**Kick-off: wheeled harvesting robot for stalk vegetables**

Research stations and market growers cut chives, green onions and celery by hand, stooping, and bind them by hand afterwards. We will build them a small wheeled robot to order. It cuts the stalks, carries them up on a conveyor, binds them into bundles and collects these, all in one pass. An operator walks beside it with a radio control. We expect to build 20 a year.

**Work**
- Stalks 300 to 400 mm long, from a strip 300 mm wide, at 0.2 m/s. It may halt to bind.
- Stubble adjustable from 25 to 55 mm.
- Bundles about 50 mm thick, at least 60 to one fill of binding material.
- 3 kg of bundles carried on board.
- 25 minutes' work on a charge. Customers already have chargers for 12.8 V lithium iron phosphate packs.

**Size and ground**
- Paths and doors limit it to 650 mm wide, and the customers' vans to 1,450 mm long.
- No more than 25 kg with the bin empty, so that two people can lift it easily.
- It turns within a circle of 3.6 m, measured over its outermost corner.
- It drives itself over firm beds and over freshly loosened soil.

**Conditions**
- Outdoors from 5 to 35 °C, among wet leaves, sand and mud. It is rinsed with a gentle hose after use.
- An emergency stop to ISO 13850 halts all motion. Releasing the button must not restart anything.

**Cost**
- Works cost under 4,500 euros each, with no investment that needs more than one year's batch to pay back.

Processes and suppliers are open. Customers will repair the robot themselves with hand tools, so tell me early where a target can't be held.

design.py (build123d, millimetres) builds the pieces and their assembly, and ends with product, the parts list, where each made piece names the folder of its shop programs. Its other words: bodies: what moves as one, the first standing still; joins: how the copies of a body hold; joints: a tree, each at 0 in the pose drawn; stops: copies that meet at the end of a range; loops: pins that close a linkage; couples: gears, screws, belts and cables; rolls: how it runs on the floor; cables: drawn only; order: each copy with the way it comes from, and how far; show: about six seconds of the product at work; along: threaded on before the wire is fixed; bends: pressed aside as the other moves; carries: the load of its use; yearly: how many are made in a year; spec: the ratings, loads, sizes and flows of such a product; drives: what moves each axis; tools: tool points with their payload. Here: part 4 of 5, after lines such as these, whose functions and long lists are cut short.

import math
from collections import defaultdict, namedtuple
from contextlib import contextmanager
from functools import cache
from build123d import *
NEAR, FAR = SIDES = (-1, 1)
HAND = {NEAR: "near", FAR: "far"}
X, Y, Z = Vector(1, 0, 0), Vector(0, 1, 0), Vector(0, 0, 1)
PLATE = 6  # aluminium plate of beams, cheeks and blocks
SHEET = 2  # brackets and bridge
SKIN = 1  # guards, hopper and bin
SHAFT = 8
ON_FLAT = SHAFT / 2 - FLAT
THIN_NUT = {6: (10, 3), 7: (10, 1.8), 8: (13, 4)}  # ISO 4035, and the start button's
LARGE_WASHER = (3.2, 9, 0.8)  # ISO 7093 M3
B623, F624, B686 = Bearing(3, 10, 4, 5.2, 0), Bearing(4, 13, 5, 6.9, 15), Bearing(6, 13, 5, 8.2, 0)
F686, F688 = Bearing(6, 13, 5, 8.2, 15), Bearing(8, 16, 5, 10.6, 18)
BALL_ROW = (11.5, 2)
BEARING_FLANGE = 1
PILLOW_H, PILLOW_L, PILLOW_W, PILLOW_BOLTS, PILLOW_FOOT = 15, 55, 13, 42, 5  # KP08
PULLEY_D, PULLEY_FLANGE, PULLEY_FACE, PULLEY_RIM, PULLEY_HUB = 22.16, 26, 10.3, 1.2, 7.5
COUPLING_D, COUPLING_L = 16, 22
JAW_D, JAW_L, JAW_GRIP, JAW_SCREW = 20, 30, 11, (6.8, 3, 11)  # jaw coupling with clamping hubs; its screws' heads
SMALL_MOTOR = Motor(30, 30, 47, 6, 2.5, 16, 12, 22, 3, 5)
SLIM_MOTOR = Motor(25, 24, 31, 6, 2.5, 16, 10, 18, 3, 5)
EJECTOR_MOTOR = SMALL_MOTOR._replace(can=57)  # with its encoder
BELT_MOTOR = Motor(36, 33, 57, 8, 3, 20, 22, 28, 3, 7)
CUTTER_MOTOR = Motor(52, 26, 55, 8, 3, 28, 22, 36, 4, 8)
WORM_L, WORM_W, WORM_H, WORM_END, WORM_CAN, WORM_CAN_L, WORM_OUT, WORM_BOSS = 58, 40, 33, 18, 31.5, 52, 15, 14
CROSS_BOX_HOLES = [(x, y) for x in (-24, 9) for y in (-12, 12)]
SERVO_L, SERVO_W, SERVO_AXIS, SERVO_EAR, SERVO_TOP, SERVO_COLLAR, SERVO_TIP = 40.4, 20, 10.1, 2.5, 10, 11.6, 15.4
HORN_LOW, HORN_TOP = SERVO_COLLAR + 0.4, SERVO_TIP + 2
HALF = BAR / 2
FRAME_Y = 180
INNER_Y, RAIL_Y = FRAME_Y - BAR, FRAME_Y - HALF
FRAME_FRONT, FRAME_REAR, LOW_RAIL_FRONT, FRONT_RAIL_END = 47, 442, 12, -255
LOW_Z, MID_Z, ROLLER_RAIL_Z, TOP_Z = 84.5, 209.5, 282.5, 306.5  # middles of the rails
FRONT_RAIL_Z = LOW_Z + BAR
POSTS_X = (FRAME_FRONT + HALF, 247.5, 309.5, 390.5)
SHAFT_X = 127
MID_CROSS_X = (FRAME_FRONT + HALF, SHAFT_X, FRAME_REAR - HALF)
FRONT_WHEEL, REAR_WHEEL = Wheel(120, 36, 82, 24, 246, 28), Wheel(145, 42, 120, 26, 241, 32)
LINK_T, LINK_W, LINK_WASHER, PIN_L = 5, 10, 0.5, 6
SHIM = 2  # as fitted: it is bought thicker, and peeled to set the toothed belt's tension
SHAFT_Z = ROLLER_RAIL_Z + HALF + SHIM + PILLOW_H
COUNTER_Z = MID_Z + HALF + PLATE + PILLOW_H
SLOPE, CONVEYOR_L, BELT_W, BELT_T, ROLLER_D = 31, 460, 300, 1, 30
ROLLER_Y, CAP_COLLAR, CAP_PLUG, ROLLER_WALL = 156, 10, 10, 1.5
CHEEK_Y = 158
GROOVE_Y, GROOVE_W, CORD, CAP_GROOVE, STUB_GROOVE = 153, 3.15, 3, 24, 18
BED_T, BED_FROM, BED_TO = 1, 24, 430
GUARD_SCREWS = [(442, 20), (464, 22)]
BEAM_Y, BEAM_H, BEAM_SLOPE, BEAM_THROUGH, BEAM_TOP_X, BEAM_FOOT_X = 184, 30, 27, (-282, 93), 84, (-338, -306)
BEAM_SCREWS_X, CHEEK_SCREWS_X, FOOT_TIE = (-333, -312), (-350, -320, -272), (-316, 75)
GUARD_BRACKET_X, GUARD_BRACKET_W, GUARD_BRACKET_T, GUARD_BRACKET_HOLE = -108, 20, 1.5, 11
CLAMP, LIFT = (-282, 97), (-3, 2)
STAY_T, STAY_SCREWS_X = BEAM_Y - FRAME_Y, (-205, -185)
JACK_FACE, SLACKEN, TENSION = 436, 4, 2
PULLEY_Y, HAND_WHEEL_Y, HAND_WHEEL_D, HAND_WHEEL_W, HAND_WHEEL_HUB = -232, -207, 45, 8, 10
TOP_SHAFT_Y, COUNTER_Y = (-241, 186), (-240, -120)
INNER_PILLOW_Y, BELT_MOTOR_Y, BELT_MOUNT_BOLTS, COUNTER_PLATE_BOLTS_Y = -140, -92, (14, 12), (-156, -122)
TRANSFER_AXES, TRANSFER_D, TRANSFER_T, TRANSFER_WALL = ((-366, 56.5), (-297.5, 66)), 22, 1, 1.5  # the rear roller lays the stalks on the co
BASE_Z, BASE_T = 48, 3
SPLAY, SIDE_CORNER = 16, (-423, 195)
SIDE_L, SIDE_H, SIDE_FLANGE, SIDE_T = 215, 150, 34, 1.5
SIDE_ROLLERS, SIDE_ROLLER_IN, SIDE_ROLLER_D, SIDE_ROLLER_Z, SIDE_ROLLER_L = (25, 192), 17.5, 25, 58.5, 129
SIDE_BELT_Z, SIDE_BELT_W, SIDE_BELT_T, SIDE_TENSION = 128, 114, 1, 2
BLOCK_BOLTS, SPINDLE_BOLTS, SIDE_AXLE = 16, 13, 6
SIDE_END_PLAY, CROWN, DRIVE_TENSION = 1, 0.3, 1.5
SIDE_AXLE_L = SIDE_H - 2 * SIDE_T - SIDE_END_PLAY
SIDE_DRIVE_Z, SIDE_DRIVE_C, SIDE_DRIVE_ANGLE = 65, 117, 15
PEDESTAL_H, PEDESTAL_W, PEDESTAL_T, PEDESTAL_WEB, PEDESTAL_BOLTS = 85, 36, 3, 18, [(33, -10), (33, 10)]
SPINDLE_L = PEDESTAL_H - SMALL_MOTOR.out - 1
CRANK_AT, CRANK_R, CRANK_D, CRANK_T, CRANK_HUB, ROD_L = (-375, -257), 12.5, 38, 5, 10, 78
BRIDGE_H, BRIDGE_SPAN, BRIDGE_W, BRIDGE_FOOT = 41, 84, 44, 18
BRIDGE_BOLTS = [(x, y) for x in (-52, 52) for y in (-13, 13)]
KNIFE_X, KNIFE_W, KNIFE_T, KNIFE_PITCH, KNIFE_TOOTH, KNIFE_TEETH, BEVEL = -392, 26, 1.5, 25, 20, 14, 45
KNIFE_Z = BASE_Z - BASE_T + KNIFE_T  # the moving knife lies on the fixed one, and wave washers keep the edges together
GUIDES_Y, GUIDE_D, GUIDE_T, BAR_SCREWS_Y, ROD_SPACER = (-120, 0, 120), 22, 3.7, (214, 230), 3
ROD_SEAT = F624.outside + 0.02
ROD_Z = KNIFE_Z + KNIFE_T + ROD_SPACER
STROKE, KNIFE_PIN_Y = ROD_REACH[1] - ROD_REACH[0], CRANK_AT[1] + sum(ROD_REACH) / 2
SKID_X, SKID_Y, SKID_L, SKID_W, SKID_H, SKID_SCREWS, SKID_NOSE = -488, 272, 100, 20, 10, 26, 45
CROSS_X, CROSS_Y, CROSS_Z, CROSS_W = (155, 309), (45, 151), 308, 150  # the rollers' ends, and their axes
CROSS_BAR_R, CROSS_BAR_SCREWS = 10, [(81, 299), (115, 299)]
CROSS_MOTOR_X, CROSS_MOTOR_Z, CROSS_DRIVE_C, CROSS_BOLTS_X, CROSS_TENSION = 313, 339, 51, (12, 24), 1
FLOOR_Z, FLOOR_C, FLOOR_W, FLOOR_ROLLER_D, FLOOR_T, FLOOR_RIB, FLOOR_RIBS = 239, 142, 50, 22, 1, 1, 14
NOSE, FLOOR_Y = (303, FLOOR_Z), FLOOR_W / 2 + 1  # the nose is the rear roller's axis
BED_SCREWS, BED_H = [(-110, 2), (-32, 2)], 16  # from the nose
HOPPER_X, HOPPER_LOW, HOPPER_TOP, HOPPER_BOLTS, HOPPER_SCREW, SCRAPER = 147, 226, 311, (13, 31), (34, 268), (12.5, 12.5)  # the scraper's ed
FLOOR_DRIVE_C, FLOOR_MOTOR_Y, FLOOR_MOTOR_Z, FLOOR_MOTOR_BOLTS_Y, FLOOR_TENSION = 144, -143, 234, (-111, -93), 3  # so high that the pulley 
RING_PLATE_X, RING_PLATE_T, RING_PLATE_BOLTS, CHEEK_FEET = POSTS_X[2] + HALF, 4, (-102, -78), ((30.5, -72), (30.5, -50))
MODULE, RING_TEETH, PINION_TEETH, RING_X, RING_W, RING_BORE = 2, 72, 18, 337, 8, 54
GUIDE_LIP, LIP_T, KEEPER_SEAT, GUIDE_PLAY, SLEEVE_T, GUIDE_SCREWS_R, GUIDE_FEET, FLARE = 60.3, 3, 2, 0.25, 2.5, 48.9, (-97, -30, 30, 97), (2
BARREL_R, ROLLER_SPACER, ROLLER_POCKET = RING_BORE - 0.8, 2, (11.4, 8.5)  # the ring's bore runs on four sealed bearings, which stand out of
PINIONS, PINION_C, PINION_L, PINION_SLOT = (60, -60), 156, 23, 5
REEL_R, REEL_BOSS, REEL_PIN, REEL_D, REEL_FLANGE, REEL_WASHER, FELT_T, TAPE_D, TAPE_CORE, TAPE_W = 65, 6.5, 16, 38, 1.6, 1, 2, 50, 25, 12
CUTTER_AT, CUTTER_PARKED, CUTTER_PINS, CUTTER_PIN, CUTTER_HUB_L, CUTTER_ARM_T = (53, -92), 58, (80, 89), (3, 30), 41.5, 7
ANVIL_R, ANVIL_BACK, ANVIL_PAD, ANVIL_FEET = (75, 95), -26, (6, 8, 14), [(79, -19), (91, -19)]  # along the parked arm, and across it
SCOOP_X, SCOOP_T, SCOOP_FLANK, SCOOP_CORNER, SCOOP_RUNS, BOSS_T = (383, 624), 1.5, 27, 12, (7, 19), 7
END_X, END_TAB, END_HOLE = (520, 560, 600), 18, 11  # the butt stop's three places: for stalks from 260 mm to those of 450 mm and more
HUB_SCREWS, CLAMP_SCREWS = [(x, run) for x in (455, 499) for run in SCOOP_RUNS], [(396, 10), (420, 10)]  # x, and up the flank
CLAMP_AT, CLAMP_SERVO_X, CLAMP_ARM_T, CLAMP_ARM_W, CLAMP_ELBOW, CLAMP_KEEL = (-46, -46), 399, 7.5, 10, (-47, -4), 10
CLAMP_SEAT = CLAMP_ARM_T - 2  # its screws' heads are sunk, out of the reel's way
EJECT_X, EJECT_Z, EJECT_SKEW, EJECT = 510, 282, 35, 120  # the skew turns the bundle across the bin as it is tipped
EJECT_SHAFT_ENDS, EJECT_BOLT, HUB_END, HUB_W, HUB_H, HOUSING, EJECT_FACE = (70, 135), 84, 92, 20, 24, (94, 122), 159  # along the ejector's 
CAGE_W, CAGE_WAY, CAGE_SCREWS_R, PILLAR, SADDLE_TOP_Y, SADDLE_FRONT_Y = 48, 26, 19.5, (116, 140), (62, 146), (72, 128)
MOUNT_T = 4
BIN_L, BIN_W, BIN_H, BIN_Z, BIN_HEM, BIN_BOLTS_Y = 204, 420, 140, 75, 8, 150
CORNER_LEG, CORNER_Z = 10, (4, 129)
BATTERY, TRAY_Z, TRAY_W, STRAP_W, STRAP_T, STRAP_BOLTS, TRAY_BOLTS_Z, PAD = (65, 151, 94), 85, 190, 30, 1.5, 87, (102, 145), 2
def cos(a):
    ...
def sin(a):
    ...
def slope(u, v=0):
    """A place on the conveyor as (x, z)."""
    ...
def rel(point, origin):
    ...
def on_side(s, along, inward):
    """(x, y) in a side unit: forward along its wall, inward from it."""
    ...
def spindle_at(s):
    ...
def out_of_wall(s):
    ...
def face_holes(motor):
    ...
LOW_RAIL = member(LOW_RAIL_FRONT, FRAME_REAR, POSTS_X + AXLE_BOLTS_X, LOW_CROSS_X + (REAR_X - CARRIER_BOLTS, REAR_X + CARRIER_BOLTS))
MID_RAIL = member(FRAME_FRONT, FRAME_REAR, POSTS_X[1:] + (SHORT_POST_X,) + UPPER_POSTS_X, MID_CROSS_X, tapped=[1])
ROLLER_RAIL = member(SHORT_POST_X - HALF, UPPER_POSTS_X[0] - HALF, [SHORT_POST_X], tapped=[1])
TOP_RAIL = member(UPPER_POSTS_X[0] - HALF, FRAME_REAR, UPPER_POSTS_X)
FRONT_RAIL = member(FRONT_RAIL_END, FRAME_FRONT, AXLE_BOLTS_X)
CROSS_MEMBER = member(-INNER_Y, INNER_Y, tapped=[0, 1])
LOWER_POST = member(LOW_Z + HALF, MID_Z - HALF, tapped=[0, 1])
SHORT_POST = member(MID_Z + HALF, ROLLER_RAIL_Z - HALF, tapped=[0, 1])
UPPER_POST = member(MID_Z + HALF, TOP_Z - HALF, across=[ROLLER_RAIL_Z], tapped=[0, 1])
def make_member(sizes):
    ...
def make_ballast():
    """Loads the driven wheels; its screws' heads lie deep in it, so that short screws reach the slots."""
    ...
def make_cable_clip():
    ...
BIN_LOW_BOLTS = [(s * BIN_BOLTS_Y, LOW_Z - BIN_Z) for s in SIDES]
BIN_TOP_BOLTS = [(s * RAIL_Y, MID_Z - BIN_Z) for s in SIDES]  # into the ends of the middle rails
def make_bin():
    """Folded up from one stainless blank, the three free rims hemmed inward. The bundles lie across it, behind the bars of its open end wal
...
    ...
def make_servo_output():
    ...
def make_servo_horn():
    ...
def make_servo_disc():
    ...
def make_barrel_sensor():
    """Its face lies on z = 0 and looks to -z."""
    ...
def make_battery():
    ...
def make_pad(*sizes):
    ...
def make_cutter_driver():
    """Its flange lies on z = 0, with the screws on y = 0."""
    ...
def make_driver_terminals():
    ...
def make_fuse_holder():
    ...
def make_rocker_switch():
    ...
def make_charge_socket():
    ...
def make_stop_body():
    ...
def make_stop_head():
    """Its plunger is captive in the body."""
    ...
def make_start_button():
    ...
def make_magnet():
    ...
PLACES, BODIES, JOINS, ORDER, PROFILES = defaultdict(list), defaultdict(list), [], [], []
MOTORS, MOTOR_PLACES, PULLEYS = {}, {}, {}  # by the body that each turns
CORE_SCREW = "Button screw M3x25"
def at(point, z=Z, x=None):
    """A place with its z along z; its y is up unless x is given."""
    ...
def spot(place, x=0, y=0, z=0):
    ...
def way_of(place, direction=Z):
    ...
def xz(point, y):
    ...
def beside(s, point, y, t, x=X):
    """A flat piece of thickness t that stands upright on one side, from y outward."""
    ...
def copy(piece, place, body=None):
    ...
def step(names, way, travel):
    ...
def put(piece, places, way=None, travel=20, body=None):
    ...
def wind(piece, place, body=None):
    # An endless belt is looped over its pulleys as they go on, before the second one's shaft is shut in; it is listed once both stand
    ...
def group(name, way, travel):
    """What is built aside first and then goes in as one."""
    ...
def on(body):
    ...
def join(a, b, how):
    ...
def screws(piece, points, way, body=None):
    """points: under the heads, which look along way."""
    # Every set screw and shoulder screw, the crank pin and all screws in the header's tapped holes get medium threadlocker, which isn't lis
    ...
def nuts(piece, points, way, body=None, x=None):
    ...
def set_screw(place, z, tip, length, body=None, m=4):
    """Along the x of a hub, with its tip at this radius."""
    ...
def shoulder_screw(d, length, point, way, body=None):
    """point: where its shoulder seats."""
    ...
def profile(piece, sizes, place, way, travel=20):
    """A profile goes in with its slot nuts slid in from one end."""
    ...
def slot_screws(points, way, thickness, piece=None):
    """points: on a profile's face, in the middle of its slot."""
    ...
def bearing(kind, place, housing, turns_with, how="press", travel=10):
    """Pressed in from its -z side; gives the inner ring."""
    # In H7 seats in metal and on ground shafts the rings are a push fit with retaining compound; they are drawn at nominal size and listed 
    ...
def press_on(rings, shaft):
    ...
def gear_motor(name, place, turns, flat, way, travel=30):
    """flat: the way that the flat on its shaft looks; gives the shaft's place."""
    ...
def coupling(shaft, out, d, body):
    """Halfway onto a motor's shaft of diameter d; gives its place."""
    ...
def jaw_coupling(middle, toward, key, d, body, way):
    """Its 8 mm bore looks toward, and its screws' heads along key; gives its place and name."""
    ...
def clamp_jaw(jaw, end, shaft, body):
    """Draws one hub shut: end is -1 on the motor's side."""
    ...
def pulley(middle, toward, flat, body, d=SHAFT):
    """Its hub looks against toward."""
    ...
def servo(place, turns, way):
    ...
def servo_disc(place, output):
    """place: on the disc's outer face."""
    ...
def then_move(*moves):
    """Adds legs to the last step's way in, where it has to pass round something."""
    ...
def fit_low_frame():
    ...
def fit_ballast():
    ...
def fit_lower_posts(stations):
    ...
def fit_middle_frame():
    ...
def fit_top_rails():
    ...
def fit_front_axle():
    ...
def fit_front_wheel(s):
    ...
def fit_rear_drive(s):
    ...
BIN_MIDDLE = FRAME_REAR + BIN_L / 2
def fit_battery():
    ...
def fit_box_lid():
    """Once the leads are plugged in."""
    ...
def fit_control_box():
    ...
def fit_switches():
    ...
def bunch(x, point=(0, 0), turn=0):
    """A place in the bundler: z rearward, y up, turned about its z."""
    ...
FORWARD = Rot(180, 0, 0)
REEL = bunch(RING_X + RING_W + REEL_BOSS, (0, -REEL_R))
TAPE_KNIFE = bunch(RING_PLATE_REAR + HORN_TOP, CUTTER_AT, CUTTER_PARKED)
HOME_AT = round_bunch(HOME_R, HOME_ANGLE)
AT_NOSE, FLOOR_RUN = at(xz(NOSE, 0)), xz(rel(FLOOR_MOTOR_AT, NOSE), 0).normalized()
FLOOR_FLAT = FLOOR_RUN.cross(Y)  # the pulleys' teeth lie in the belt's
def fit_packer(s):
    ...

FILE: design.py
def fit_floor():
    """The floor belt with its rollers, between the hopper's cheeks."""
    rollers, shafts = {"floor roller": NOSE, "tail roller": FLOOR_TAIL}, []
    put("Floor bed", AT_NOSE)
    for (body, axis), piece, start, way in zip(rollers.items(), ("Floor shaft", "Tail shaft"), (FLOOR_SHAFT_Y, -FLOOR_OUTER_Y), (1, -1)):
        with on(body), group(body, X * way, 20):
            barrel = at(xz(axis, -FLOOR_ROLLER_L / 2), Y, FLOOR_FLAT)
            put("Floor roller", barrel)
            shafts.append(put(piece, at(xz(axis, start), Y, FLOOR_FLAT), -Y, 60))
            set_screw(barrel, FLOOR_ROLLER_L / 2, ON_FLAT, 5)
            for s in SIDES:
                put("Spacer ring 8x1", at(xz(axis, s * FLOOR_ROLLER_L / 2), s * Y), s * Y, 100)
    put("Floor belt", at(xz(NOSE, 0), Y, -X), Y, 60)
    for s in SIDES:
        with group(f"{HAND[s]} hopper cheek", s * Y, 100):
            cheek = put(f"{HAND[s].title()} hopper cheek", AT_NOSE)
            for (body, axis), shaft in zip(rollers.items(), shafts):
                press_on([bearing("F688", at(xz(axis, s * (FLOOR_Y - BEARING_FLANGE)), s * Y), cheek, body)], shaft)
        screws("Tapping screw 2.9x13", [spot(AT_NOSE, x, s * FLOOR_OUTER_Y, z) for x, z in BED_SCREWS], s * Y)
    for s in SIDES:
        fit_packer(s)


def fit_ring():
    drive, idle = (bunch(PINION_X, place, angle + 90) * FORWARD for place, angle in zip((DRIVE_PINION_AT, IDLE_PINION_AT), PINIONS))
    gear_motor("Small motor", bunch(RING_PLATE_X, DRIVE_PINION_AT), "drive pinion", way_of(drive, X), -X)
    screws("Sunk screw M3x8", [bunch(RING_PLATE_REAR, hole).position for hole in RING_MOTOR_HOLES], X)
    join(put("Drive pinion", drive, X, 30, "drive pinion"), MOTORS["drive pinion"][1], "glue")
    put("Washer M5", bunch(RING_PLATE_REAR, IDLE_PINION_AT), X, 5)
    with on("idle pinion"), group("idle pinion", X, 20):
        pinion = put("Idle pinion", idle)
        for place in (idle, idle * Pos(0, 0, PINION_L) * FORWARD):
            bearing("686", place, pinion, "chassis")
    put("Spacer ring 6x2", bunch(PINION_X, IDLE_PINION_AT), X, 5)
    shoulder_screw(6, PINION_L + 2, spot(idle, z=PINION_L), X)
    nuts("Nut M5", [bunch(RING_PLATE_X, IDLE_PINION_AT).position], -X)
    wind("Pinion belt", bunch(PINION_X - PINION_FACE_Z - PULLEY_FACE / 2, IDLE_PINION_AT, sum(PINIONS) / 2))
    with group("ring guide", X, 40):
        guide = put("Ring guide", bunch(RING_PLATE_REAR))
        sensor = bunch(RING_PLATE_REAR) * at(BUNCH_SENSOR_AT, out_of_wall(FAR))
        join(put("Bunch sensor", sensor, way_of(sensor), 15), guide, "glue")
    stack = lambda up: [bunch(RING_PLATE_REAR + KEEPER_Z - ROLLER_POCKET[1] + up, hole) for hole in GUIDE_SCREWS]
    put("Spacer ring 3x2", stack(0), X, 12)
    for n, place in enumerate(stack(ROLLER_SPACER), 1):
        step([copy("Bearing 623 outer ring", place, f"ring roller {n}"), copy("Bearing 623 inner ring", place)], X, 12)
    put("Spacer ring 3x2", stack(ROLLER_SPACER + B623.width), X, 12)
    with on("tape ring"), group("tape ring", X, 20):
        ring = put("Tape ring", bunch(RING_X))
        join(put("Insert M4x8", REEL, X, 12), ring, "press")  # knurled and set hot
        join(put("Home magnet", bunch(RING_X + 0.3, HOME_AT), -X, 8), ring, "glue")
    put("Ring keeper", bunch(RING_PLATE_REAR + KEEPER_Z), X, 12)
    screws("Button screw M3x30", [bunch(RING_PLATE_REAR + KEEPER_Z + KEEPER_SEAT, hole).position for hole in GUIDE_SCREWS], X)


def fit_reel():
    with on("reel"), group("reel", X, 20):
        put("Reel hub", REEL)
        put("Tape roll", REEL * Pos(0, 0, REEL_FLANGE), X)
    put("Reel washer", REEL * Pos(0, 0, REEL_L), X, 5, "reel")
    put("Brake felt", REEL * Pos(0, 0, REEL_PIN - FELT_T), X, 5, "tape ring")
    shoulder_screw(5, REEL_PIN, REEL.position, X, "tape ring")


def fit_tape_knife():
    anvil = bunch(RING_PLATE_REAR, CUTTER_AT, CUTTER_PARKED)
    with group("tape anvil", X, 20):
        block = put("Tape anvil", anvil)
        blade = anvil * at((BLADE_R, BLADE_Y, TAPE_Z), X, Y)
        put("Tape blade", blade, way_of(anvil, Y), 30)
        screws("Tapping screw 2.9x6.5", [spot(blade, x, 0, BLADE_T) for x in BLADE_SCREWS], way_of(blade))
        pad = anvil * at((CUTTER_PINS[0], PAD_FACE, TAPE_Z), Y, X)
        join(put("Anvil pad", pad, way_of(pad), 10), block, "glue")
    screws("Tapping screw 2.9x13", [bunch(RING_PLATE_X, hole).position for hole in ANVIL_SCREWS], -X)
    output = servo(bunch(RING_PLATE_REAR, CUTTER_AT), "tape knife", X)
    screws("Button screw M4x8", [bunch(RING_PLATE_REAR + SERVO_EAR, hole).position for hole in CUTTER_SERVO_HOLES], X)
    with on("tape knife"):
        servo_disc(TAPE_KNIFE, output)
        with group("tape knife", X, 30):
            arm = put("Tape knife arm", TAPE_KNIFE)
            press_on(put("Dowel 3x30", [TAPE_KNIFE * Pos(r, 0, CUTTER_HUB_L - CUTTER_PIN[1]) for r in CUTTER_PINS], -X, 8), arm)
        screws("Cap screw M3x40", [spot(TAPE_KNIFE, *hole, CUTTER_SEAT) for hole in DISC_SCREWS], X)


def fit_tape_head():
    with group("tape head", Z, 160):
        put("Ring plate", bunch(RING_PLATE_X))
        put("Home sensor", bunch(RING_X - 1.5, HOME_AT) * FORWARD, -X, 25)
        put("Thin nut M8x1", bunch(RING_PLATE_X, HOME_AT) * FORWARD, -X, 25)
        with group("hopper floor", -X, 20):
            fit_floor()
        screws("Tapping screw 2.9x9.5", [bunch(RING_PLATE_REAR, hole).position for hole in CHEEK_SCREWS], X)
        fit_ring()
        fit_tape_knife()
        fit_reel()
    slot_screws([bunch(RING_PLATE_X, (s * RAIL_Y, z)).position for s in SIDES for z in RING_PLATE_BOLTS], X, RING_PLATE_T)


def fit_floor_drive():
    face, top = at(xz(FLOOR_MOTOR_AT, FLOOR_MOTOR_Y), Y), MID_Z + HALF
    pulley(xz(NOSE, FLOOR_PULLEY_Y), -Y, FLOOR_FLAT, "floor roller")
    with group("floor motor", Z, 100):
        put("Floor motor mount", at((FLOOR_MOTOR_AT[0], FLOOR_MOTOR_Y, top)))
        gear_motor("Floor motor", face, "floor pulley", FLOOR_FLAT, -Y)
        screws("Button screw M3x6", [spot(face, *hole, SHEET) for hole in face_holes(SLIM_MOTOR)], Y)
        pulley(xz(FLOOR_MOTOR_AT, FLOOR_PULLEY_Y), Y, FLOOR_FLAT, "floor pulley", SMALL_MOTOR.shaft)
    slot_screws([(MID_CROSS_X[2], y, top) for y in FLOOR_MOTOR_BOLTS_Y], Z, SHEET)
    wind("Floor toothed belt", at(xz(NOSE, FLOOR_PULLEY_Y), Y, FLOOR_RUN))


def on_ejector(run):
    return Vector(EJECT_X, 0, EJECT_Z) + EJECT_WAY * run


CLAMP_FACE = bunch(CLAMP_SERVO_X - HORN_TOP, CLAMP_AT) * FORWARD


def scoop_screws(s, places):
    screws("Tapping screw 2.9x8", [spot(bunch(0), *place) for place in on_scoop(s, places, 0)], way_of(bunch(0), -out_of_wall(s)))


def fit_scoop():
    out = lambda s: way_of(bunch(0), out_of_wall(s))
    put("Scoop", bunch(SCOOP_X[1]))
    put("Scoop end", bunch(END_X[-1]), X, 30)
    bolts = lambda off: [spot(bunch(0), *place) for place in on_scoop(FAR, END_SCREWS[-2:], 0, off)]
    screws("Button screw M3x8", bolts(SCOOP_T), out(FAR))
    nuts("Lock nut M3", bolts(-SCOOP_T), -out(FAR))
    put("Scoop hub", bunch(EJECT_X), out(FAR), 10)
    scoop_screws(FAR, HUB_SCREWS)
    with group("bunch clamp", out(NEAR), 10):
        put("Clamp mount", bunch(CLAMP_SERVO_X))
        output = servo(bunch(CLAMP_SERVO_X, CLAMP_AT, 180) * FORWARD, "bunch clamp", -X)
        screws("Tapping screw 2.9x8", [bunch(CLAMP_SERVO_X - SERVO_EAR, hole).position for hole in CLAMP_SERVO_HOLES], -X)
    scoop_screws(NEAR, CLAMP_SCREWS)
    with on("bunch clamp"):
        servo_disc(CLAMP_FACE, output)
        put("Bunch clamp", bunch(CLAMP_SERVO_X - HORN_TOP - CLAMP_ARM_T, CLAMP_AT), -X, 60)
        screws("Button screw M3x8", [spot(CLAMP_FACE, *hole, CLAMP_SEAT) for hole in DISC_SCREWS], -X)


def fit_ejector_mount():
    """With the scoop on it; gives the shaft, which is pressed into the first bearing before the second one shuts the bore."""
    mount = put("Ejector mount", at(on_ejector(0)))
    first = bearing("F688", at(on_ejector(HOUSING[0] - BEARING_FLANGE), EJECT_WAY), mount, "scoop")
    shaft = put("Ejector shaft", at(on_ejector(EJECT_SHAFT_ENDS[0]), EJECT_WAY, Z), -EJECT_WAY, 50, "scoop")
    press_on([first, bearing("F688", at(on_ejector(HOUSING[1] + BEARING_FLANGE), -EJECT_WAY), mount, "scoop", travel=40)], shaft)
    with on("scoop"):
        put("Spacer ring 8x1", at(on_ejector(HUB_END), EJECT_WAY), -EJECT_WAY, 30)
        with group("scoop", -EJECT_WAY, 30):
            fit_scoop()
        screws("Button screw M3x30", [on_ejector(EJECT_BOLT) + Z * HUB_H / 2], Z)
        nuts("Lock nut M3", [on_ejector(EJECT_BOLT) - Z * HUB_H / 2], -Z)
    return shaft


def fit_ejector_drive(shaft):
    collar, face = HOUSING[1] + BEARING_FLANGE + 1, at(on_ejector(EJECT_FACE), -EJECT_WAY)
    put("Spacer ring 8x1", at(on_ejector(collar - 1), EJECT_WAY), EJECT_WAY, 15, "scoop")
    jaw = jaw_coupling(on_ejector(collar + JAW_L / 2), -EJECT_WAY, Z, EJECTOR_MOTOR.shaft, "scoop", EJECT_WAY)
    clamp_jaw(jaw, 1, shaft, "scoop")
    with group("ejector motor", EJECT_WAY, 20):
        put("Ejector plate", face)
        gear_motor("Ejector motor", face, "scoop", Z, EJECT_WAY)
        screws("Sunk screw M3x8", [spot(face, *hole, MOUNT_T) for hole in face_holes(EJECTOR_MOTOR)], -EJECT_WAY)
    screws("Tapping screw 2.9x13", [spot(face, *hole) for hole in CAGE_SCREWS], EJECT_WAY)
    clamp_jaw(jaw, -1, MOTORS["scoop"][1], "scoop")


def fit_ejector():
    """Built up on the rear cross member, and goes in with it."""
    with group("rear cross member", Z, 110):
        profile("Cross member", CROSS_MEMBER, at((MID_CROSS_X[2], -INNER_Y, MID_Z), Y), Z)
        with group("ejector mount", Z, 40):
            shaft = fit_ejector_mount()
        slot_screws([(MID_CROSS_X[2], y, MID_Z + HALF) for y in SADDLE_TOP_Y], Z, PLATE)
        slot_screws([(MID_CROSS_X[2] - HALF, y, MID_Z) for y in SADDLE_FRONT_Y], -X, PLATE)
        fit_ejector_drive(shaft)
    for s in SIDES:
        screws(CORE_SCREW, [(MID_CROSS_X[2], s * FRAME_Y, MID_Z)], s * Y)


def cross_run(s):
    """From a cross belt's motor to its outer roller."""
    return Vector(0, s * (CROSS_Y[1] - CROSS_MOTOR_Y), CROSS_Z - CROSS_MOTOR_Z).normalized()


def cross_flat(s):
    return X.cross(cross_run(s)) * s


def fit_cross_belt(s):
    """Built on the bench as a cassette, and screwed to the ring plate."""
    rollers, stubs = [f"{HAND[s]} {place} cross roller" for place in ("inner", "outer")], []
    with group(f"{HAND[s]} cross belt", Z, 40):
        for body, y, (rear, out) in zip(rollers, CROSS_Y, (("Plain stub", STUB_OUT), ("Drive stub", DRIVE_STUB_OUT))):
            with on(body), group(body, Z, 30):
                tube = put("Cross tube", at((CROSS_X[0] + CAP_COLLAR, s * y, CROSS_Z), X))
                stubs.append([put(piece, at((x, s * y, CROSS_Z), -way, cross_flat(s)), way, 15) for piece, x, way in (("Plain stub", CROSS_X[0] - STUB_OUT, -X), (rear, CROSS_X[1] + out, X))])
                for stub in stubs[-1]:
                    join(stub, tube, "glue")
        put("Cross belt", at((sum(CROSS_X) / 2, s * CROSS_Y[0], CROSS_Z), X, s * Y), -X, 170)
        for end, way in enumerate((-X, X)):
            face = Vector(CROSS_X[end], 0, CROSS_Z) + way * (1 + BEARING_FLANGE)
            with group(f"{HAND[s]} cross bar {end + 1}", way, 35):
                bar = put("Cross bar", at(face + Y * s * CROSS_MIDDLE[0], way))
                for body, y, ends in zip(rollers, CROSS_Y, stubs):
                    press_on([bearing("F686", at(face + Y * s * y - way * BEARING_FLANGE, way), bar, body)], ends[end])
    screws("Tapping screw 2.9x9.5", [(RING_PLATE_REAR, s * y, z) for y, z in CROSS_BAR_SCREWS], X)


def fit_cross_drive(s):
    body, top = f"{HAND[s]} cross pulley", TOP_Z + HALF
    face = at((CROSS_MOTOR_X, s * CROSS_MOTOR_Y, CROSS_MOTOR_Z), X, -s * Y)
    pulley((CROSS_PULLEY_X, s * CROSS_Y[1], CROSS_Z), X, cross_flat(s), f"{HAND[s]} outer cross roller", F686.bore)
    with group(f"{HAND[s]} cross motor", Z, 40):
        put(f"{HAND[s].title()} motor bracket", at((CROSS_MOTOR_X, s * CROSS_MOTOR_Y, top)))
        gear_motor("Cross motor", face, body, cross_flat(s), -X)
        screws("Button screw M3x6", [spot(face, *hole, SHEET) for hole in CROSS_BOX_HOLES], X)
        pulley(spot(face, z=PULLEY_OFF_FACE), X, cross_flat(s), body, SMALL_MOTOR.shaft)
    slot_screws([(CROSS_MOTOR_X + x, s * RAIL_Y, top) for x in CROSS_BOLTS_X], Z, SHEET)
    wind("Cross toothed belt", at(spot(face, z=PULLEY_OFF_FACE), X, cross_run(s)))


def fit_hopper():
    put("Hopper", at((HOPPER_X, 0, 0)), Z, 130)
    for s in SIDES:
        slot_screws([(HOPPER_X + x, s * INNER_Y, ROLLER_RAIL_Z) for x in HOPPER_BOLTS], -s * Y, SKIN)
    screws("Tapping screw 2.9x8", [(HOPPER_X - SKIN, s * y, z) for s in SIDES for y, z in (HOPPER_SCREW, *CROSS_BAR_SCREWS)], -X)


def fit_bin():
    floor = Vector(BIN_MIDDLE, 0, BIN_Z)
    with group("bin", X, 30):
        box = put("Bin", at(floor))
        for x, y, leg in ((-1, -1, X), (1, -1, Y), (1, 1, -X), (-1, 1, -Y)):
            corner = floor + Vector(x * (BIN_L / 2 - SKIN), y * (BIN_W / 2 - SKIN), CORNER_Z[0])
            join(put("Bin corner", at(corner, Z, leg), Vector(-x, -y).normalized(), 20), box, "weld")  # spot welds, four a leg
    slot_screws([(FRAME_REAR, y, BIN_Z + z) for y, z in BIN_LOW_BOLTS], X, SKIN)
    then_move(X * BIN_L / 2, Z * BIN_H)
    screws("Button screw M3x6", [(FRAME_REAR + SKIN, y, BIN_Z + z) for y, z in BIN_TOP_BOLTS], X)
    then_move(X * BIN_L / 2, Z * BIN_H)


# ---------------------------------------------------------------- conveyor
UP_SLOPE, OFF_BELT = Vector(cos(SLOPE), 0, sin(SLOPE)), Vector(-sin(SLOPE), 0, cos(SLOPE))
TOP_AXIS, COUNTER_AXIS = (SHAFT_X, SHAFT_Z), (SHAFT_X, COUNTER_Z)


def pillow_block(middle, turns_with, way):
    """Its collar looks outward."""
    out = Y * math.copysign(1, middle.Y)
    step([copy("Pillow block", at(middle, out), "chassis"), copy("Pillow block ring", at(middle, out, Z), turns_with)], way, 80)


def lock_collar(middle, turns_with):
    set_screw(at(middle, Y * math.copysign(1, middle.Y), Z), GRUB_Z, SHAFT / 2, 3, turns_with, 3)


def bolt_pillow_block(middle, packing=None):
    """Through a packing into the rail's slot, or into tapped holes."""
    feet, held = [middle + Vector(way * PILLOW_BOLTS / 2, 0, -PILLOW_H) for way in (-1, 1)], PILLOW_FOOT + LARGE_WASHER[2]
    put("Large washer M3", [at(foot + Z * PILLOW_FOOT) for foot in feet], Z, 5)
    if packing:
        slot_screws([foot - Z * packing for foot in feet], Z, held + packing)
    else:
        screws("Button screw M3x10", [foot + Z * held for foot in feet], Z)


def fit_belt_drive():
    face, top = at(xz(COUNTER_AXIS, BELT_MOTOR_Y), -Y), MID_Z + HALF
    inner, outer = (xz(COUNTER_AXIS, y) for y in (INNER_PILLOW_Y, -RAIL_Y))
    put("Countershaft plate", at((SHAFT_X, 0, top)), Z)
    slot_screws([(SHAFT_X, y, top) for y in COUNTER_PLATE_BOLTS_Y], Z, PLATE)
    for middle, packing, way in ((inner, None, Z), (outer, PLATE, -Y)):
        pillow_block(middle, "countershaft", way)
        bolt_pillow_block(middle, packing)
    with group("belt motor", Z, 60):
        put("Belt motor mount", face)
        gear_motor("Belt motor", face, "countershaft", Z, Y)
        screws("Button screw M3x8", [spot(face, *hole, MOUNT_T) for hole in face_holes(BELT_MOTOR)], -Y)
        jaw = jaw_coupling(xz(COUNTER_AXIS, COUNTER_Y[1] - JAW_GRIP + JAW_L / 2), -Y, Z, SHAFT, "countershaft", -Y)
    screws("Button screw M3x10", [(SHAFT_X + x, y, top + PLATE + MOUNT_T) for x, y in BELT_MOUNT_FEET], Z)
    shaft = put("Countershaft", at(xz(COUNTER_AXIS, COUNTER_Y[0]), Y, Z), -Y, 70, "countershaft")
    clamp_jaw(jaw, -1, MOTORS["countershaft"][1], "countershaft")
    clamp_jaw(jaw, 1, shaft, "countershaft")
    for middle in (inner, outer):
        lock_collar(middle, "countershaft")
    pulley(xz(COUNTER_AXIS, PULLEY_Y), -Y, Z, "countershaft")


def roller(tube, end, axis, reach):
    """A tube with an end bonded into each mouth; gives the ends."""
    barrel = put(tube, at(xz(axis, CAP_COLLAR - ROLLER_Y), Y))
    ends = [put(end, at(xz(axis, s * reach), -s * Y, Z), s * Y, 15) for s in SIDES]
    for name in ends:
        join(name, barrel, "glue")
    return ends


def fit_rollers():
    """Bed, rollers and belts, before the sides go on; gives the transfer rollers' stubs."""
    put("Slider bed", at(xz(TOP_AXIS, 0), OFF_BELT, UP_SLOPE))
    with on("top roller"), group("top roller", UP_SLOPE, 30):
        roller("Roller tube", "Drive cap", TOP_AXIS, ROLLER_Y)
        put("Top shaft", at(xz(TOP_AXIS, TOP_SHAFT_Y[0]), Y, Z), -Y, 350)
        for s in SIDES:
            set_screw(at(xz(TOP_AXIS, s * ROLLER_Y), -s * Y, Z), DRIVE_CAP_HOLES[0].at[2], ON_FLAT, 10)
            put("Spacer ring 8x1", at(xz(TOP_AXIS, s * ROLLER_Y), s * Y), s * Y, 90)
    with group("low roller", -UP_SLOPE, 30):
        with on("low roller"):
            caps = roller("Roller tube", "Bearing cap", LOW_AXIS, ROLLER_Y)
            rings = [bearing("F688", at(xz(LOW_AXIS, s * (ROLLER_Y + BEARING_FLANGE)), -s * Y), cap, "header") for s, cap in zip(SIDES, caps)]
        press_on(rings, put("Low axle", at(xz(LOW_AXIS, -CHEEK_Y - PLATE), Y), -Y, 330))
        for s in SIDES:
            put("Spacer ring 8x1", at(xz(LOW_AXIS, s * (CHEEK_Y - 1)), s * Y), s * Y, 10)
    put("Conveyor belt", at(xz(TOP_AXIS, 0), Y, -UP_SLOPE), Y, 340)
    stubs = []
    for axis, name in zip(TRANSFER_AXES, ("front", "rear")):
        with on(f"{name} transfer roller"), group(f"{name} transfer roller", -Z, 30):
            stubs.append(roller("Transfer tube", "Transfer stub", axis, ROLLER_Y + STUB_OUT))
    put("Transfer belt", at(xz(TRANSFER_AXES[0], 0), Y, xz(rel(*TRANSFER_AXES[::-1]), 0)), Y, 320)
    wind("Round belt", at(xz(LOW_AXIS, GROOVE_Y), Y, CORD_RUN))
    return stubs


def fit_conveyor_side(s, stubs):
    out, outer = s * Y, CHEEK_Y + PLATE
    put("Upper guard", beside(s, TOP_AXIS, BED_Y, SKIN, UP_SLOPE), out, 20)
    with group(f"{HAND[s]} head cheek", out, 90):
        cheek = put("Head cheek", beside(s, TOP_AXIS, CHEEK_Y, PLATE, UP_SLOPE))
        press_on([bearing("F688", at(xz(TOP_AXIS, s * (CHEEK_Y - BEARING_FLANGE)), out), cheek, "top roller")], "Top shaft-1")
    with group(f"{HAND[s]} foot cheek", out, 20):
        cheek = put("Foot cheek", beside(s, LOW_AXIS, CHEEK_Y, PLATE))
        for axis, name, stub in zip(TRANSFER_AXES, ("front", "rear"), stubs):
            press_on([bearing("F686", at(xz(axis, s * (CHEEK_Y - BEARING_FLANGE)), out), cheek, f"{name} transfer roller")], stub[s == FAR])
        put("Lower guard", beside(s, LOW_AXIS, BED_Y, SKIN, UP_SLOPE), -out, 10)
        screws("Button screw M3x6", [xz(slope(*place), s * BED_Y) for place in GUARD_SCREWS], -out)
        jack = xz(slope(JACK_FACE), s * (CHEEK_Y + PLATE / 2))
        nuts("Nut M3", [jack], UP_SLOPE, x=OFF_BELT)
        screws("Button screw M3x25", [xz(slope(CONVEYOR_L - SHAFT / 2 - 25), jack.Y)], UP_SLOPE)
    put("Spacer 20", [at(xz(place, s * outer), out) for place in (*BEAM_BOLTS[:2], FOOT_TIE)], out, 10)
    put("Bed spacer", at(xz(BEAM_BOLTS[2], s * CHEEK_Y), out), out, 10)
    put("Beam", beside(s, CLAMP, BEAM_Y, PLATE), out, 10)
    screws("Cap screw M4x40", [xz(place, s * (BEAM_Y + PLATE)) for place in BEAM_BOLTS[:3]], out)
    nuts("Lock nut M4", [xz(place, s * (BED_Y - BED_T)) for place in BEAM_BOLTS[:3]], -out)
    screws("Cap screw M4x35", [xz(FOOT_TIE, s * (BEAM_Y + PLATE))], out)
    bracket = at(xz(BRACKET_ON_BEAM, s * CHEEK_Y), Vector(-sin(BEAM_SLOPE), 0, cos(BEAM_SLOPE)), out)
    put("Guard bracket", bracket, way_of(bracket), 20)
    screws("Button screw M3x8", [spot(bracket, BRACKET_REACH, 0, GUARD_BRACKET_T)], way_of(bracket))
    screws("Button screw M3x8", [xz(GUARD_BRACKET_BOLT, s * BED_Y)], -out)
    nuts("Lock nut M3", [xz(GUARD_BRACKET_BOLT, s * (CHEEK_Y + GUARD_BRACKET_T))], out)
    put(f"{HAND[s].title()} base", at((BASE_ORIGIN[0], s * BASE_ORIGIN[1], BASE_Z - BASE_T)), -Z)
    screws("Button screw M3x10", [(x, s * (y + PLATE / 2), BASE_Z - BASE_T) for y, row in ((BEAM_Y, BEAM_SCREWS_X), (CHEEK_Y, CHEEK_SCREWS_X)) for x in row], -Z)
    put("Skid", at((SKID_X, s * SKID_Y, BASE_Z - BASE_T - SKID_H)), -Z)
    screws("Button screw M4x12", [(SKID_X + way * SKID_SCREWS, s * SKID_Y, BASE_Z) for way in (-1, 1)], Z)


# ---------------------------------------------------------------- header
KNIFE_PIN = Vector(KNIFE_X, KNIFE_PIN_Y)
TO_KNIFE = KNIFE_PIN - Vector(*CRANK_AT)
CRANK_ANGLE = math.degrees(math.atan2(TO_KNIFE.Y, TO_KNIFE.X) + math.acos((CRANK_R ** 2 + TO_KNIFE.length ** 2 - ROD_L ** 2) / (2 * CRANK_R * TO_KNIFE.length)))
CRANK_PIN = Vector(*CRANK_AT) + Vector(cos(CRANK_ANGLE), sin(CRANK_ANGLE)) * CRANK_R


def fit_knives():
    under = BASE_Z - BASE_T
    with group("cutter bar", -Z, 30):
        put("Cutter bar", at((KNIFE_X, 0, under - PLATE)))
        put("Fixed knife", at((KNIFE_X, 0, under)), Z, 10)
        put("Moving knife", at((KNIFE_X, 0, KNIFE_Z)), Z, 15, "knife")
        for piece, z in (("Knife slide", 0), ("Knife guide", KNIFE_T), ("Wave washer M5", KNIFE_T + GUIDE_T)):
            put(piece, [at((KNIFE_X, y, KNIFE_Z + z)) for y in GUIDES_Y], Z, 5)
        for y in GUIDES_Y:
            shoulder_screw(5, PIN_L, (KNIFE_X, y, under + KNIFE_T), Z)
    screws("Button screw M4x8", [(KNIFE_X, s * y, BASE_Z) for s in SIDES for y in BAR_SCREWS_Y], Z)


def base_bolts(points, thickness):
    screws("Cap screw M4x12", [(x, y, BASE_Z + thickness) for x, y in points], Z)
    nuts("Lock nut M4", [(x, y, BASE_Z - BASE_T) for x, y in points], -Z)


def fit_cutter_drive():
    face, back = at((*CRANK_AT, BASE_Z + BRIDGE_H), -Z), Vector(*CRANK_AT) - CRANK_PIN
    crank = at((*CRANK_AT, ROD_Z + F624.width + ROD_SPACER), Z, back)
    put("Rod spacer", at(KNIFE_PIN + Z * (KNIFE_Z + KNIFE_T)), Z, 15, "knife")
    with group("cutter drive", Z, 40):
        put("Bridge", at((*CRANK_AT, BASE_Z)))
        gear_motor("Cutter motor", face, "crank", back, Z, 40)
        screws("Button screw M4x8", [spot(face, *hole, SHEET) for hole in face_holes(CUTTER_MOTOR)], -Z)
        with on("crank"):
            put("Crank", crank, -Z, 30)
            set_screw(crank, CRANK_HOLES[1].at[2], ON_FLAT, 5)
            put("Rod spacer", at(CRANK_PIN + Z * (ROD_Z + F624.width)), -Z, 10)
        with on("rod"), group("connecting rod", -Z, 15):
            rod = put("Connecting rod", at(CRANK_PIN + Z * (ROD_Z + BEARING_FLANGE), Z, KNIFE_PIN - CRANK_PIN))
            for pin, body in ((CRANK_PIN, "crank"), (KNIFE_PIN, "knife")):
                bearing("F624", at(pin + Z * ROD_Z), rod, body, "glue")
        screws("Button screw M4x12", [CRANK_PIN + Z * ROD_Z], -Z, "crank")
    base_bolts([(CRANK_AT[0] + x, CRANK_AT[1] + y) for x, y in BRIDGE_BOLTS], SHEET)
    screws("Button screw M4x16", [KNIFE_PIN + Z * (ROD_Z + F624.width)], Z, "knife")
    nuts("Lock nut M4", [KNIFE_PIN + Z * KNIFE_Z], -Z, "knife")

def fit_side_unit(s):
    hand, along = HAND[s], Vector(-cos(SPLAY), s * sin(SPLAY))
    axes = [Vector(*on_side(s, roller, SIDE_ROLLER_IN)) for roller in SIDE_ROLLERS]
    low, top = BASE_Z + SIDE_T, BASE_Z + SIDE_H - SIDE_T
    with group(f"{hand} side unit", Z, 40):
        for axis, kind in zip(axes, ("Drive roller", "Idler roller")):
            with group(f"{hand} {kind.lower()}", along, 20):
                with on(f"{hand} {kind.lower()}"):
                    barrel = put(kind, at(axis + Z * SIDE_ROLLER_Z))
                    rings = [bearing("686", at(axis + Z * z, way), barrel, "header") for z, way in ((SIDE_ROLLER_Z, Z), (SIDE_ROLLER_Z + SIDE_ROLLER_L, -Z))]
                press_on(rings, put("Side axle", at(axis + Z * (low + top - SIDE_AXLE_L) / 2), Z, 145))
        put("Side belt", at(axes[0] + Z * SIDE_BELT_Z, Z, along), Z, 130)
        for z, way, play in ((low + PLATE, -Z, 0), (top - PLATE, Z, SIDE_END_PLAY)):
            put(f"Spacer ring 6x{3 - play}", [at(axis + Z * (z - play), -way) for axis in axes], way, 12)
            put("Axle block", [at(axis + Z * z, way, along) for axis in axes], way, 10)
        put(f"{hand.title()} side frame", at((*on_side(s, 0, 0), BASE_Z), Z, along), Z.cross(along) * -s, 40)
        bolts = [place for roller in SIDE_ROLLERS for place in block_bolts(s, roller)]
        screws("Cap screw M4x6", [(x, y, BASE_Z + SIDE_H) for x, y in bolts], Z)
    screws("Button screw M4x10", [(x, y, BASE_Z - BASE_T) for x, y in bolts], -Z)
    foot, spindle = Vector(*spindle_at(s), BASE_Z), f"{hand} spindle"
    with group(f"{hand} side drive", Z, 40):
        put("Pedestal", at(foot))
        face = at(foot + Z * PEDESTAL_H, -Z)
        shaft = gear_motor("Small motor", face, spindle, s * Y, Z)
        screws("Button screw M3x6", [spot(face, *hole, PEDESTAL_T) for hole in face_holes(SMALL_MOTOR)], -Z)
        sleeve = coupling(shaft, SMALL_MOTOR.out, SMALL_MOTOR.shaft, spindle)
        with group(spindle, -Z, 20):
            rod = put("Spindle", at(sleeve.position - Z * SPINDLE_L, Z, s * Y), body=spindle)
            pulley((foot.X, foot.Y, SIDE_DRIVE_Z), -Z, s * Y, spindle)
            with group(f"{hand} spindle block", -Z, 10):
                block = put("Spindle block", at(foot, Z, Y))
                press_on([bearing("F688", at(foot + Z * (PLATE + BEARING_FLANGE), -Z), block, spindle)], rod)
        set_screw(sleeve, COUPLING_L / 4, ON_FLAT, 5, spindle)
    screws("Button screw M3x8", [foot + Vector(0, way * SPINDLE_BOLTS, -BASE_T) for way in (-1, 1)], -Z)
    base_bolts([(foot.X + x, foot.Y + y) for x, y in PEDESTAL_BOLTS], PEDESTAL_T)
    wind("Side toothed belt", at(axes[0] + Z * SIDE_DRIVE_Z, Z, Vector(*spindle_at(s)) - axes[0]))


def fit_header():
    with on("header"), group("header", -X, 8):
        stubs = fit_rollers()
        for s in SIDES:
            fit_conveyor_side(s, stubs)
        fit_knives()
        for s in SIDES:
            fit_side_unit(s)
            pillow_block(xz(TOP_AXIS, s * RAIL_Y), "top roller", s * Y)
            lock_collar(xz(TOP_AXIS, s * RAIL_Y), "top roller")
        fit_cutter_drive()
    then_move(Z * 320)  # down ahead of the scraper, and back under it
    for s in SIDES:
        put("Peel shim", at((SHAFT_X, s * RAIL_Y, ROLLER_RAIL_Z + HALF)), s * Y, 20)
        bolt_pillow_block(xz(TOP_AXIS, s * RAIL_Y), SHIM)
        put(f"{HAND[s].title()} stay", beside(s, CLAMP, FRAME_Y, STAY_T), Z, 90)
        slot_screws([(x, s * FRAME_Y, FRONT_RAIL_Z) for x in STAY_SCREWS_X], s * Y, STAY_T, "Sunk screw M3x8")
        with on("header"):
            for y, way in ((BEAM_Y + PLATE, s * Y), (FRAME_Y, -s * Y)):
                put("Washer M5", at(xz(CLAMP, s * y), way), way, 4)
            put("Cap screw M5x20", at(xz(CLAMP, s * (BEAM_Y + PLATE + 1)), s * Y), s * Y, 24)
            put("Lock nut M5", at(xz(CLAMP, s * (FRAME_Y - 1)), -s * Y), -s * Y, 8.3)
    wheel = at(xz(TOP_AXIS, HAND_WHEEL_Y), Y, Z)
    put("Hand wheel", wheel, -Y, 55, "top roller")
    set_screw(wheel, HAND_WHEEL_HOLES[0].at[2], ON_FLAT, 5, "top roller")
    pulley(xz(TOP_AXIS, PULLEY_Y), -Y, Z, "top roller")
    wind("Conveyor toothed belt", at(xz(COUNTER_AXIS, PULLEY_Y), -Y, Z))


fit_low_frame()
fit_ballast()
fit_lower_posts(POSTS_X[:3])
fit_front_axle()
fit_control_box()
fit_tape_head()
fit_lower_posts(POSTS_X[3:])
for side in SIDES:
    fit_rear_drive(side)
    fit_front_wheel(side)
fit_middle_frame()
fit_belt_drive()
for side in SIDES:
    fit_cross_belt(side)
fit_hopper()
fit_ejector()
fit_floor_drive()
fit_top_rails()
for side in SIDES:
    fit_cross_drive(side)
fit_header()
fit_switches()
fit_box_lid()
fit_bin()
fit_battery()


def copies(piece, shape):
    return [place * shape for place in PLACES[piece]]


if __name__ == "__main__":
    assembly = Compound(children=[
        *copies("Low rail", make_member(LOW_RAIL)),  # Low rail
        *copies("Middle rail", make_member(MID_RAIL)),  # Middle rail
        *copies("Roller rail", make_member(ROLLER_RAIL)),  # Roller rail
        *copies("Top rail", make_member(TOP_RAIL)),  # Top rail
        *copies("Front rail", make_member(FRONT_RAIL)),  # Front rail
        *copies("Cross member", make_member(CROSS_MEMBER)),  # Cross member
        *copies("Lower post", make_member(LOWER_POST)),  # Lower post
        *copies("Short post", make_member(SHORT_POST)),  # Short post
        *copies("Upper post", make_member(UPPER_POST)),  # Upper post
        *copies("Cable clip", make_cable_clip()),  # Cable clip
        *copies("Bin", make_bin()),  # Bin
        *copies("Bin corner", make_bin_corner()),  # Bin corner
        *copies("Ballast", make_ballast()),  # Ballast
        *copies("Axle plate", make_axle_plate()),  # Axle plate
        *copies("Near knuckle", make_knuckle(NEAR)),  # Near knuckle
        *copies("Far knuckle", make_knuckle(FAR)),  # Far knuckle
        *copies("Tie rod", make_link(TIE_ROD_L)),  # Tie rod
        *copies("Drag link", make_link(DRAG_LINK_L)),  # Drag link
        *copies("Front hub", make_turned(FRONT_HUB, FRONT_HUB_HOLES)),  # Front hub
        *copies("Rear hub", make_turned(REAR_HUB, REAR_HUB_HOLES)),  # Rear hub
        *copies("Rear axle", make_shaft(REAR_AXLE)),  # Rear axle
        *copies("Axle carrier", make_axle_carrier()),  # Axle carrier
        *copies("Motor hat", make_motor_hat()),  # Motor hat
        *copies("Beam", make_beam()),  # Beam
        *copies("Head cheek", make_head_cheek()),  # Head cheek
        *copies("Foot cheek", make_foot_cheek()),  # Foot cheek
        *copies("Upper guard", make_upper_guard()),  # Upper guard
        *copies("Lower guard", make_lower_guard()),  # Lower guard
        *copies("Guard bracket", make_guard_bracket()),  # Guard bracket
        *copies("Slider bed", make_slider_bed()),  # Slider bed
        *copies("Bed spacer", make_turned(BED_SPACER)),  # Bed spacer
        *copies("Near stay", make_stay(NEAR)),  # Near stay
        *copies("Far stay", make_stay(FAR)),  # Far stay
        *copies("Roller tube", make_tube(ROLLER_TUBE)),  # Roller tube
        *copies("Transfer tube", make_tube(TRANSFER_TUBE)),  # Transfer tube
        *copies("Drive cap", make_turned(DRIVE_CAP, DRIVE_CAP_HOLES)),  # Drive cap
        *copies("Bearing cap", make_turned(BEARING_CAP)),  # Bearing cap
        *copies("Transfer stub", make_turned(TRANSFER_STUB)),  # Transfer stub
        *copies("Top shaft", make_shaft(TOP_SHAFT)),  # Top shaft
        *copies("Countershaft", make_shaft(COUNTERSHAFT)),  # Countershaft
        *copies("Low axle", make_shaft(LOW_AXLE)),  # Low axle
        *copies("Hand wheel", make_turned(HAND_WHEEL, HAND_WHEEL_HOLES)),  # Hand wheel
        *copies("Belt motor mount", make_belt_motor_mount()),  # Belt motor mount
        *copies("Countershaft plate", make_countershaft_plate()),  # Countershaft plate
        *copies("Near base", make_base(NEAR)),  # Near base
        *copies("Far base", make_base(FAR)),  # Far base
        *copies("Skid", make_skid()),  # Skid
        *copies("Cutter bar", make_cutter_bar()),  # Cutter bar
        *copies("Fixed knife", make_fixed_knife()),  # Fixed knife
        *copies("Moving knife", make_moving_knife()),  # Moving knife
        *copies("Knife guide", make_turned(KNIFE_GUIDE)),  # Knife guide
        *copies("Knife slide", make_knife_slide()),  # Knife slide
        *copies("Crank", make_turned(CRANK, CRANK_HOLES)),  # Crank
        *copies("Connecting rod", make_link(ROD_L, ROD_SEAT)),  # Connecting rod
        *copies("Bridge", make_bridge()),  # Bridge
        *copies("Pedestal", make_pedestal()),  # Pedestal
        *copies("Near side frame", make_side_frame(NEAR)),  # Near side frame
        *copies("Far side frame", make_side_frame(FAR)),  # Far side frame
        *copies("Axle block", make_axle_block()),  # Axle block
        *copies("Spindle block", make_spindle_block()),  # Spindle block
        *copies("Side axle", make_shaft(SIDE_AXLE_SIZES)),  # Side axle
        *copies("Spindle", make_shaft(SPINDLE)),  # Spindle
        *copies("Drive roller", make_drive_roller()),  # Drive roller
        *copies("Idler roller", make_turned(IDLER_ROLLER)),  # Idler roller
        *copies("Hopper", make_hopper()),  # Hopper
        *copies("Cross tube", make_tube(CROSS_TUBE)),  # Cross tube
        *copies("Plain stub", make_turned(PLAIN_STUB)),  # Plain stub
        *copies("Drive stub", make_drive_stub()),  # Drive stub
        *copies("Cross bar", make_cross_bar()),  # Cross bar
        *copies("Near motor bracket", make_cross_motor_bracket(NEAR)),  # Near motor bracket
        *copies("Far motor bracket", make_cross_motor_bracket(FAR)),  # Far motor bracket
        *copies("Packer plate", make_packer_plate()),  # Packer plate
        *copies("Packer hub", make_packer_hub()),  # Packer hub
        *copies("Packer spacer", make_packer_spacer()),  # Packer spacer
        *copies("Packer star", make_packer_star()),  # Packer star
        *copies("Near hopper cheek", make_hopper_cheek(NEAR)),  # Near hopper cheek
        *copies("Far hopper cheek", make_hopper_cheek(FAR)),  # Far hopper cheek
        *copies("Floor bed", make_floor_bed()),  # Floor bed
        *copies("Floor roller", make_turned(FLOOR_ROLLER, FLOOR_ROLLER_HOLES)),  # Floor roller
        *copies("Floor shaft", make_shaft(FLOOR_SHAFT)),  # Floor shaft
        *copies("Tail shaft", make_shaft(TAIL_SHAFT)),  # Tail shaft
        *copies("Floor motor mount", make_floor_motor_mount()),  # Floor motor mount
        *copies("Scoop", make_scoop()),  # Scoop
        *copies("Scoop end", make_scoop_end()),  # Scoop end
        *copies("Scoop hub", make_scoop_hub()),  # Scoop hub
        *copies("Clamp mount", make_clamp_mount()),  # Clamp mount
        *copies("Bunch clamp", make_bunch_clamp()),  # Bunch clamp
        *copies("Ejector shaft", make_shaft(EJECT_SHAFT)),  # Ejector shaft
        *copies("Ejector mount", make_ejector_mount()),  # Ejector mount
        *copies("Ejector plate", make_ejector_plate()),  # Ejector plate
        *copies("Ring plate", make_ring_plate()),  # Ring plate
        *copies("Tape ring", make_tape_ring()),  # Tape ring
        *copies("Ring guide", make_ring_guide()),  # Ring guide
        *copies("Ring keeper", make_ring_keeper()),  # Ring keeper
        *copies("Drive pinion", make_pinion(True)),  # Drive pinion
        *copies("Idle pinion", make_pinion(False)),  # Idle pinion
        *copies("Reel hub", make_turned(REEL_HUB)),  # Reel hub
        *copies("Tape knife arm", make_tape_knife_arm()),  # Tape knife arm
        *copies("Tape anvil", make_tape_anvil()),  # Tape anvil
        *copies("Tape blade", make_tape_blade()),  # Tape blade
        *copies("Battery tray", make_battery_tray()),  # Battery tray
        *copies("Battery strap", make_battery_strap()),  # Battery strap
        *copies("Control box", make_control_box()),  # Control box
        *copies("Box lid", make_box_lid()),  # Box lid
        *copies("Control board", make_control_board()),  # Control board
        *copies("Switch panel", make_switch_panel()),  # Switch panel
        *copies("Stop plate", make_stop_plate()),  # Stop plate
        *copies("Front rim", make_rim(FRONT_WHEEL)),  # Front rim
        *copies("Front tyre", make_tyre(FRONT_WHEEL)),  # Front tyre
        *copies("Rear rim", make_rim(REAR_WHEEL)),  # Rear rim
        *copies("Rear tyre", make_tyre(REAR_WHEEL)),  # Rear tyre
        *copies("Worm motor gearbox", make_worm_gearbox()),  # Worm motor gearbox
        *copies("Worm motor can", make_worm_can()),  # Worm motor can
        *copies("Worm motor shaft", make_motor_shaft(SHAFT, ON_FLAT, WORM_OUT)),  # Worm motor shaft
        *copies("Small motor gearbox", make_gearbox(SMALL_MOTOR)),  # Small motor gearbox
        *copies("Small motor can", make_motor_can(SMALL_MOTOR)),  # Small motor can
        *copies("Small motor cap", make_motor_cap(SMALL_MOTOR)),  # Small motor cap
        *copies("Small motor shaft", make_motor_shaft(SMALL_MOTOR.shaft, SMALL_MOTOR.flat, SMALL_MOTOR.out)),  # Small motor shaft
        *copies("Ejector motor gearbox", make_gearbox(SMALL_MOTOR)),  # Ejector motor gearbox
        *copies("Ejector motor can", make_motor_can(EJECTOR_MOTOR)),  # Ejector motor can
        *copies("Ejector motor cap", make_motor_cap(EJECTOR_MOTOR)),  # Ejector motor cap
        *copies("Ejector motor shaft", make_motor_shaft(SMALL_MOTOR.shaft, SMALL_MOTOR.flat, SMALL_MOTOR.out)),  # Ejector motor shaft
        *copies("Belt motor gearbox", make_gearbox(BELT_MOTOR)),  # Belt motor gearbox
        *copies("Belt motor can", make_motor_can(BELT_MOTOR)),  # Belt motor can
        *copies("Belt motor cap", make_motor_cap(BELT_MOTOR)),  # Belt motor cap
        *copies("Belt motor shaft", make_motor_shaft(BELT_MOTOR.shaft, BELT_MOTOR.flat, BELT_MOTOR.out)),  # Belt motor shaft
        *copies("Cutter motor gearbox", make_gearbox(CUTTER_MOTOR)),  # Cutter motor gearbox
        *copies("Cutter motor can", make_motor_can(CUTTER_MOTOR)),  # Cutter motor can
        *copies("Cutter motor cap", make_motor_cap(CUTTER_MOTOR)),  # Cutter motor cap
        *copies("Cutter motor shaft", make_motor_shaft(CUTTER_MOTOR.shaft, CUTTER_MOTOR.flat, CUTTER_MOTOR.out)),  # Cutter motor shaft
        *copies("Servo", make_servo()),  # Servo
        *copies("Servo output", make_servo_output()),  # Servo output
        *copies("Servo horn", make_servo_horn()),  # Servo horn
        *copies("Servo disc", make_servo_disc()),  # Servo disc
        *copies("Floor motor gearbox", make_gearbox(SLIM_MOTOR)),  # Floor motor gearbox
        *copies("Floor motor can", make_motor_can(SLIM_MOTOR)),  # Floor motor can
        *copies("Floor motor cap", make_motor_cap(SLIM_MOTOR)),  # Floor motor cap
        *copies("Floor motor shaft", make_motor_shaft(SLIM_MOTOR.shaft, SLIM_MOTOR.flat, SLIM_MOTOR.out)),  # Floor motor shaft
        *copies("Packer motor gearbox", make_gearbox(SLIM_MOTOR)),  # Packer motor gearbox
        *copies("Packer motor can", make_motor_can(SLIM_MOTOR)),  # Packer motor can
        *copies("Packer motor cap", make_motor_cap(SLIM_MOTOR)),  # Packer motor cap
        *copies("Packer motor shaft", make_motor_shaft(SLIM_MOTOR.shaft, SLIM_MOTOR.flat, SLIM_MOTOR.out)),  # Packer motor shaft
        *copies("Cross motor gearbox", make_cross_gearbox()),  # Cross motor gearbox
        *copies("Cross motor can", make_cross_can()),  # Cross motor can
        *copies("Cross motor cap", make_cross_cap()),  # Cross motor cap
        *copies("Cross motor shaft", make_motor_shaft(SMALL_MOTOR.shaft, SMALL_MOTOR.flat, SMALL_MOTOR.out)),  # Cross motor shaft
        *copies("Coupling 6 to 8", make_coupling(SMALL_MOTOR.shaft)),  # Coupling 6 to 8
        *copies("Jaw coupling 6 to 8", make_jaw_coupling(EJECTOR_MOTOR.shaft)),  # Jaw coupling 6 to 8
        *copies("Jaw coupling 8 to 8", make_jaw_coupling(SHAFT)),  # Jaw coupling 8 to 8
        *copies("Pulley", make_pulley()),  # Pulley
        *copies("Pulley bore 6", make_pulley(SMALL_MOTOR.shaft)),  # Pulley bore 6
        *copies("Conveyor toothed belt", make_toothed_belt(SHAFT_Z - COUNTER_Z)),  # Conveyor toothed belt
        *copies("Side toothed belt", make_toothed_belt(SIDE_DRIVE_C)),  # Side toothed belt
        *copies("Pinion belt", make_toothed_belt(PINION_C)),  # Pinion belt
        *copies("Floor toothed belt", make_toothed_belt(FLOOR_DRIVE_C)),  # Floor toothed belt
        *copies("Conveyor belt", make_flat_belt(CONVEYOR_L, ROLLER_D, BELT_T, BELT_W)),  # Conveyor belt
        *copies("Transfer belt", make_flat_belt(TRANSFER_C, TRANSFER_D, TRANSFER_T, BELT_W)),  # Transfer belt
        *copies("Floor belt", make_flat_belt(FLOOR_C, FLOOR_ROLLER_D, FLOOR_T, FLOOR_W, FLOOR_RIBS)),  # Floor belt
        *copies("Cross belt", make_flat_belt(CROSS_C, TRANSFER_D, TRANSFER_T, CROSS_W)),  # Cross belt
        *copies("Cross toothed belt", make_toothed_belt(CROSS_DRIVE_C)),  # Cross toothed belt
        *copies("Side belt", make_flat_belt(SIDE_ROLLERS[1] - SIDE_ROLLERS[0], SIDE_ROLLER_D, SIDE_BELT_T, SIDE_BELT_W)),  # Side belt
        *copies("Round belt", make_round_belt()),  # Round belt
        *copies("Anvil pad", make_pad(ANVIL_PAD[0], ANVIL_PAD[2], ANVIL_PAD[1])),  # Anvil pad
        *copies("Tape roll", make_washer(TAPE_CORE, TAPE_D, TAPE_W)),  # Tape roll
        *copies("Pillow block", make_pillow_block()),  # Pillow block
        *copies("Pillow block ring", make_pillow_ring()),  # Pillow block ring
        *copies("Peel shim", make_shim()),  # Peel shim
        *copies("Kingpin bush", make_bush()),  # Kingpin bush
        *copies("Bearing 623 outer ring", make_outer_ring(B623)),  # Bearing 623 outer ring
        *copies("Bearing 623 inner ring", make_inner_ring(B623)),  # Bearing 623 inner ring
        *copies("Bearing F624 outer ring", make_outer_ring(F624)),  # Bearing F624 outer ring
        *copies("Bearing F624 inner ring", make_inner_ring(F624)),  # Bearing F624 inner ring
        *copies("Bearing 686 outer ring", make_outer_ring(B686, BALL_ROW)),  # Bearing 686 outer ring
        *copies("Bearing 686 inner ring", make_inner_ring(B686, BALL_ROW)),  # Bearing 686 inner ring
        *copies("Bearing F686 outer ring", make_outer_ring(F686)),  # Bearing F686 outer ring
        *copies("Bearing F686 inner ring", make_inner_ring(F686)),  # Bearing F686 inner ring
        *copies("Bearing F688 outer ring", make_outer_ring(F688)),  # Bearing F688 outer ring
        *copies("Bearing F688 inner ring", make_inner_ring(F688)),  # Bearing F688 inner ring
        *copies("Battery", make_battery()),  # Battery
        *copies("Battery pad", make_pad(STRAP_W, BATTERY[1] - 20, PAD)),  # Battery pad
        *copies("Cutter driver", make_cutter_driver()),  # Cutter driver
        *copies("Driver terminals", make_driver_terminals()),  # Driver terminals
        *copies("Fuse holder", make_fuse_holder()),  # Fuse holder
        *copies("Main switch", make_rocker_switch()),  # Main switch
        *copies("Charging socket", make_charge_socket()),  # Charging socket
        *copies("Stop button", make_stop_body()),  # Stop button
        *copies("Stop button head", make_stop_head()),  # Stop button head
        *copies("Stop button nut", make_washer(16, 21, 5)),  # Stop button nut
        *copies("Start button", make_start_button()),  # Start button
        *copies("Start button nut", make_nut(7, THIN_NUT)),  # Start button nut
        *copies("Home sensor", make_barrel_sensor()),  # Home sensor
        *copies("Bunch sensor", make_barrel_sensor()),  # Bunch sensor
        *copies("Home magnet", make_magnet()),  # Home magnet
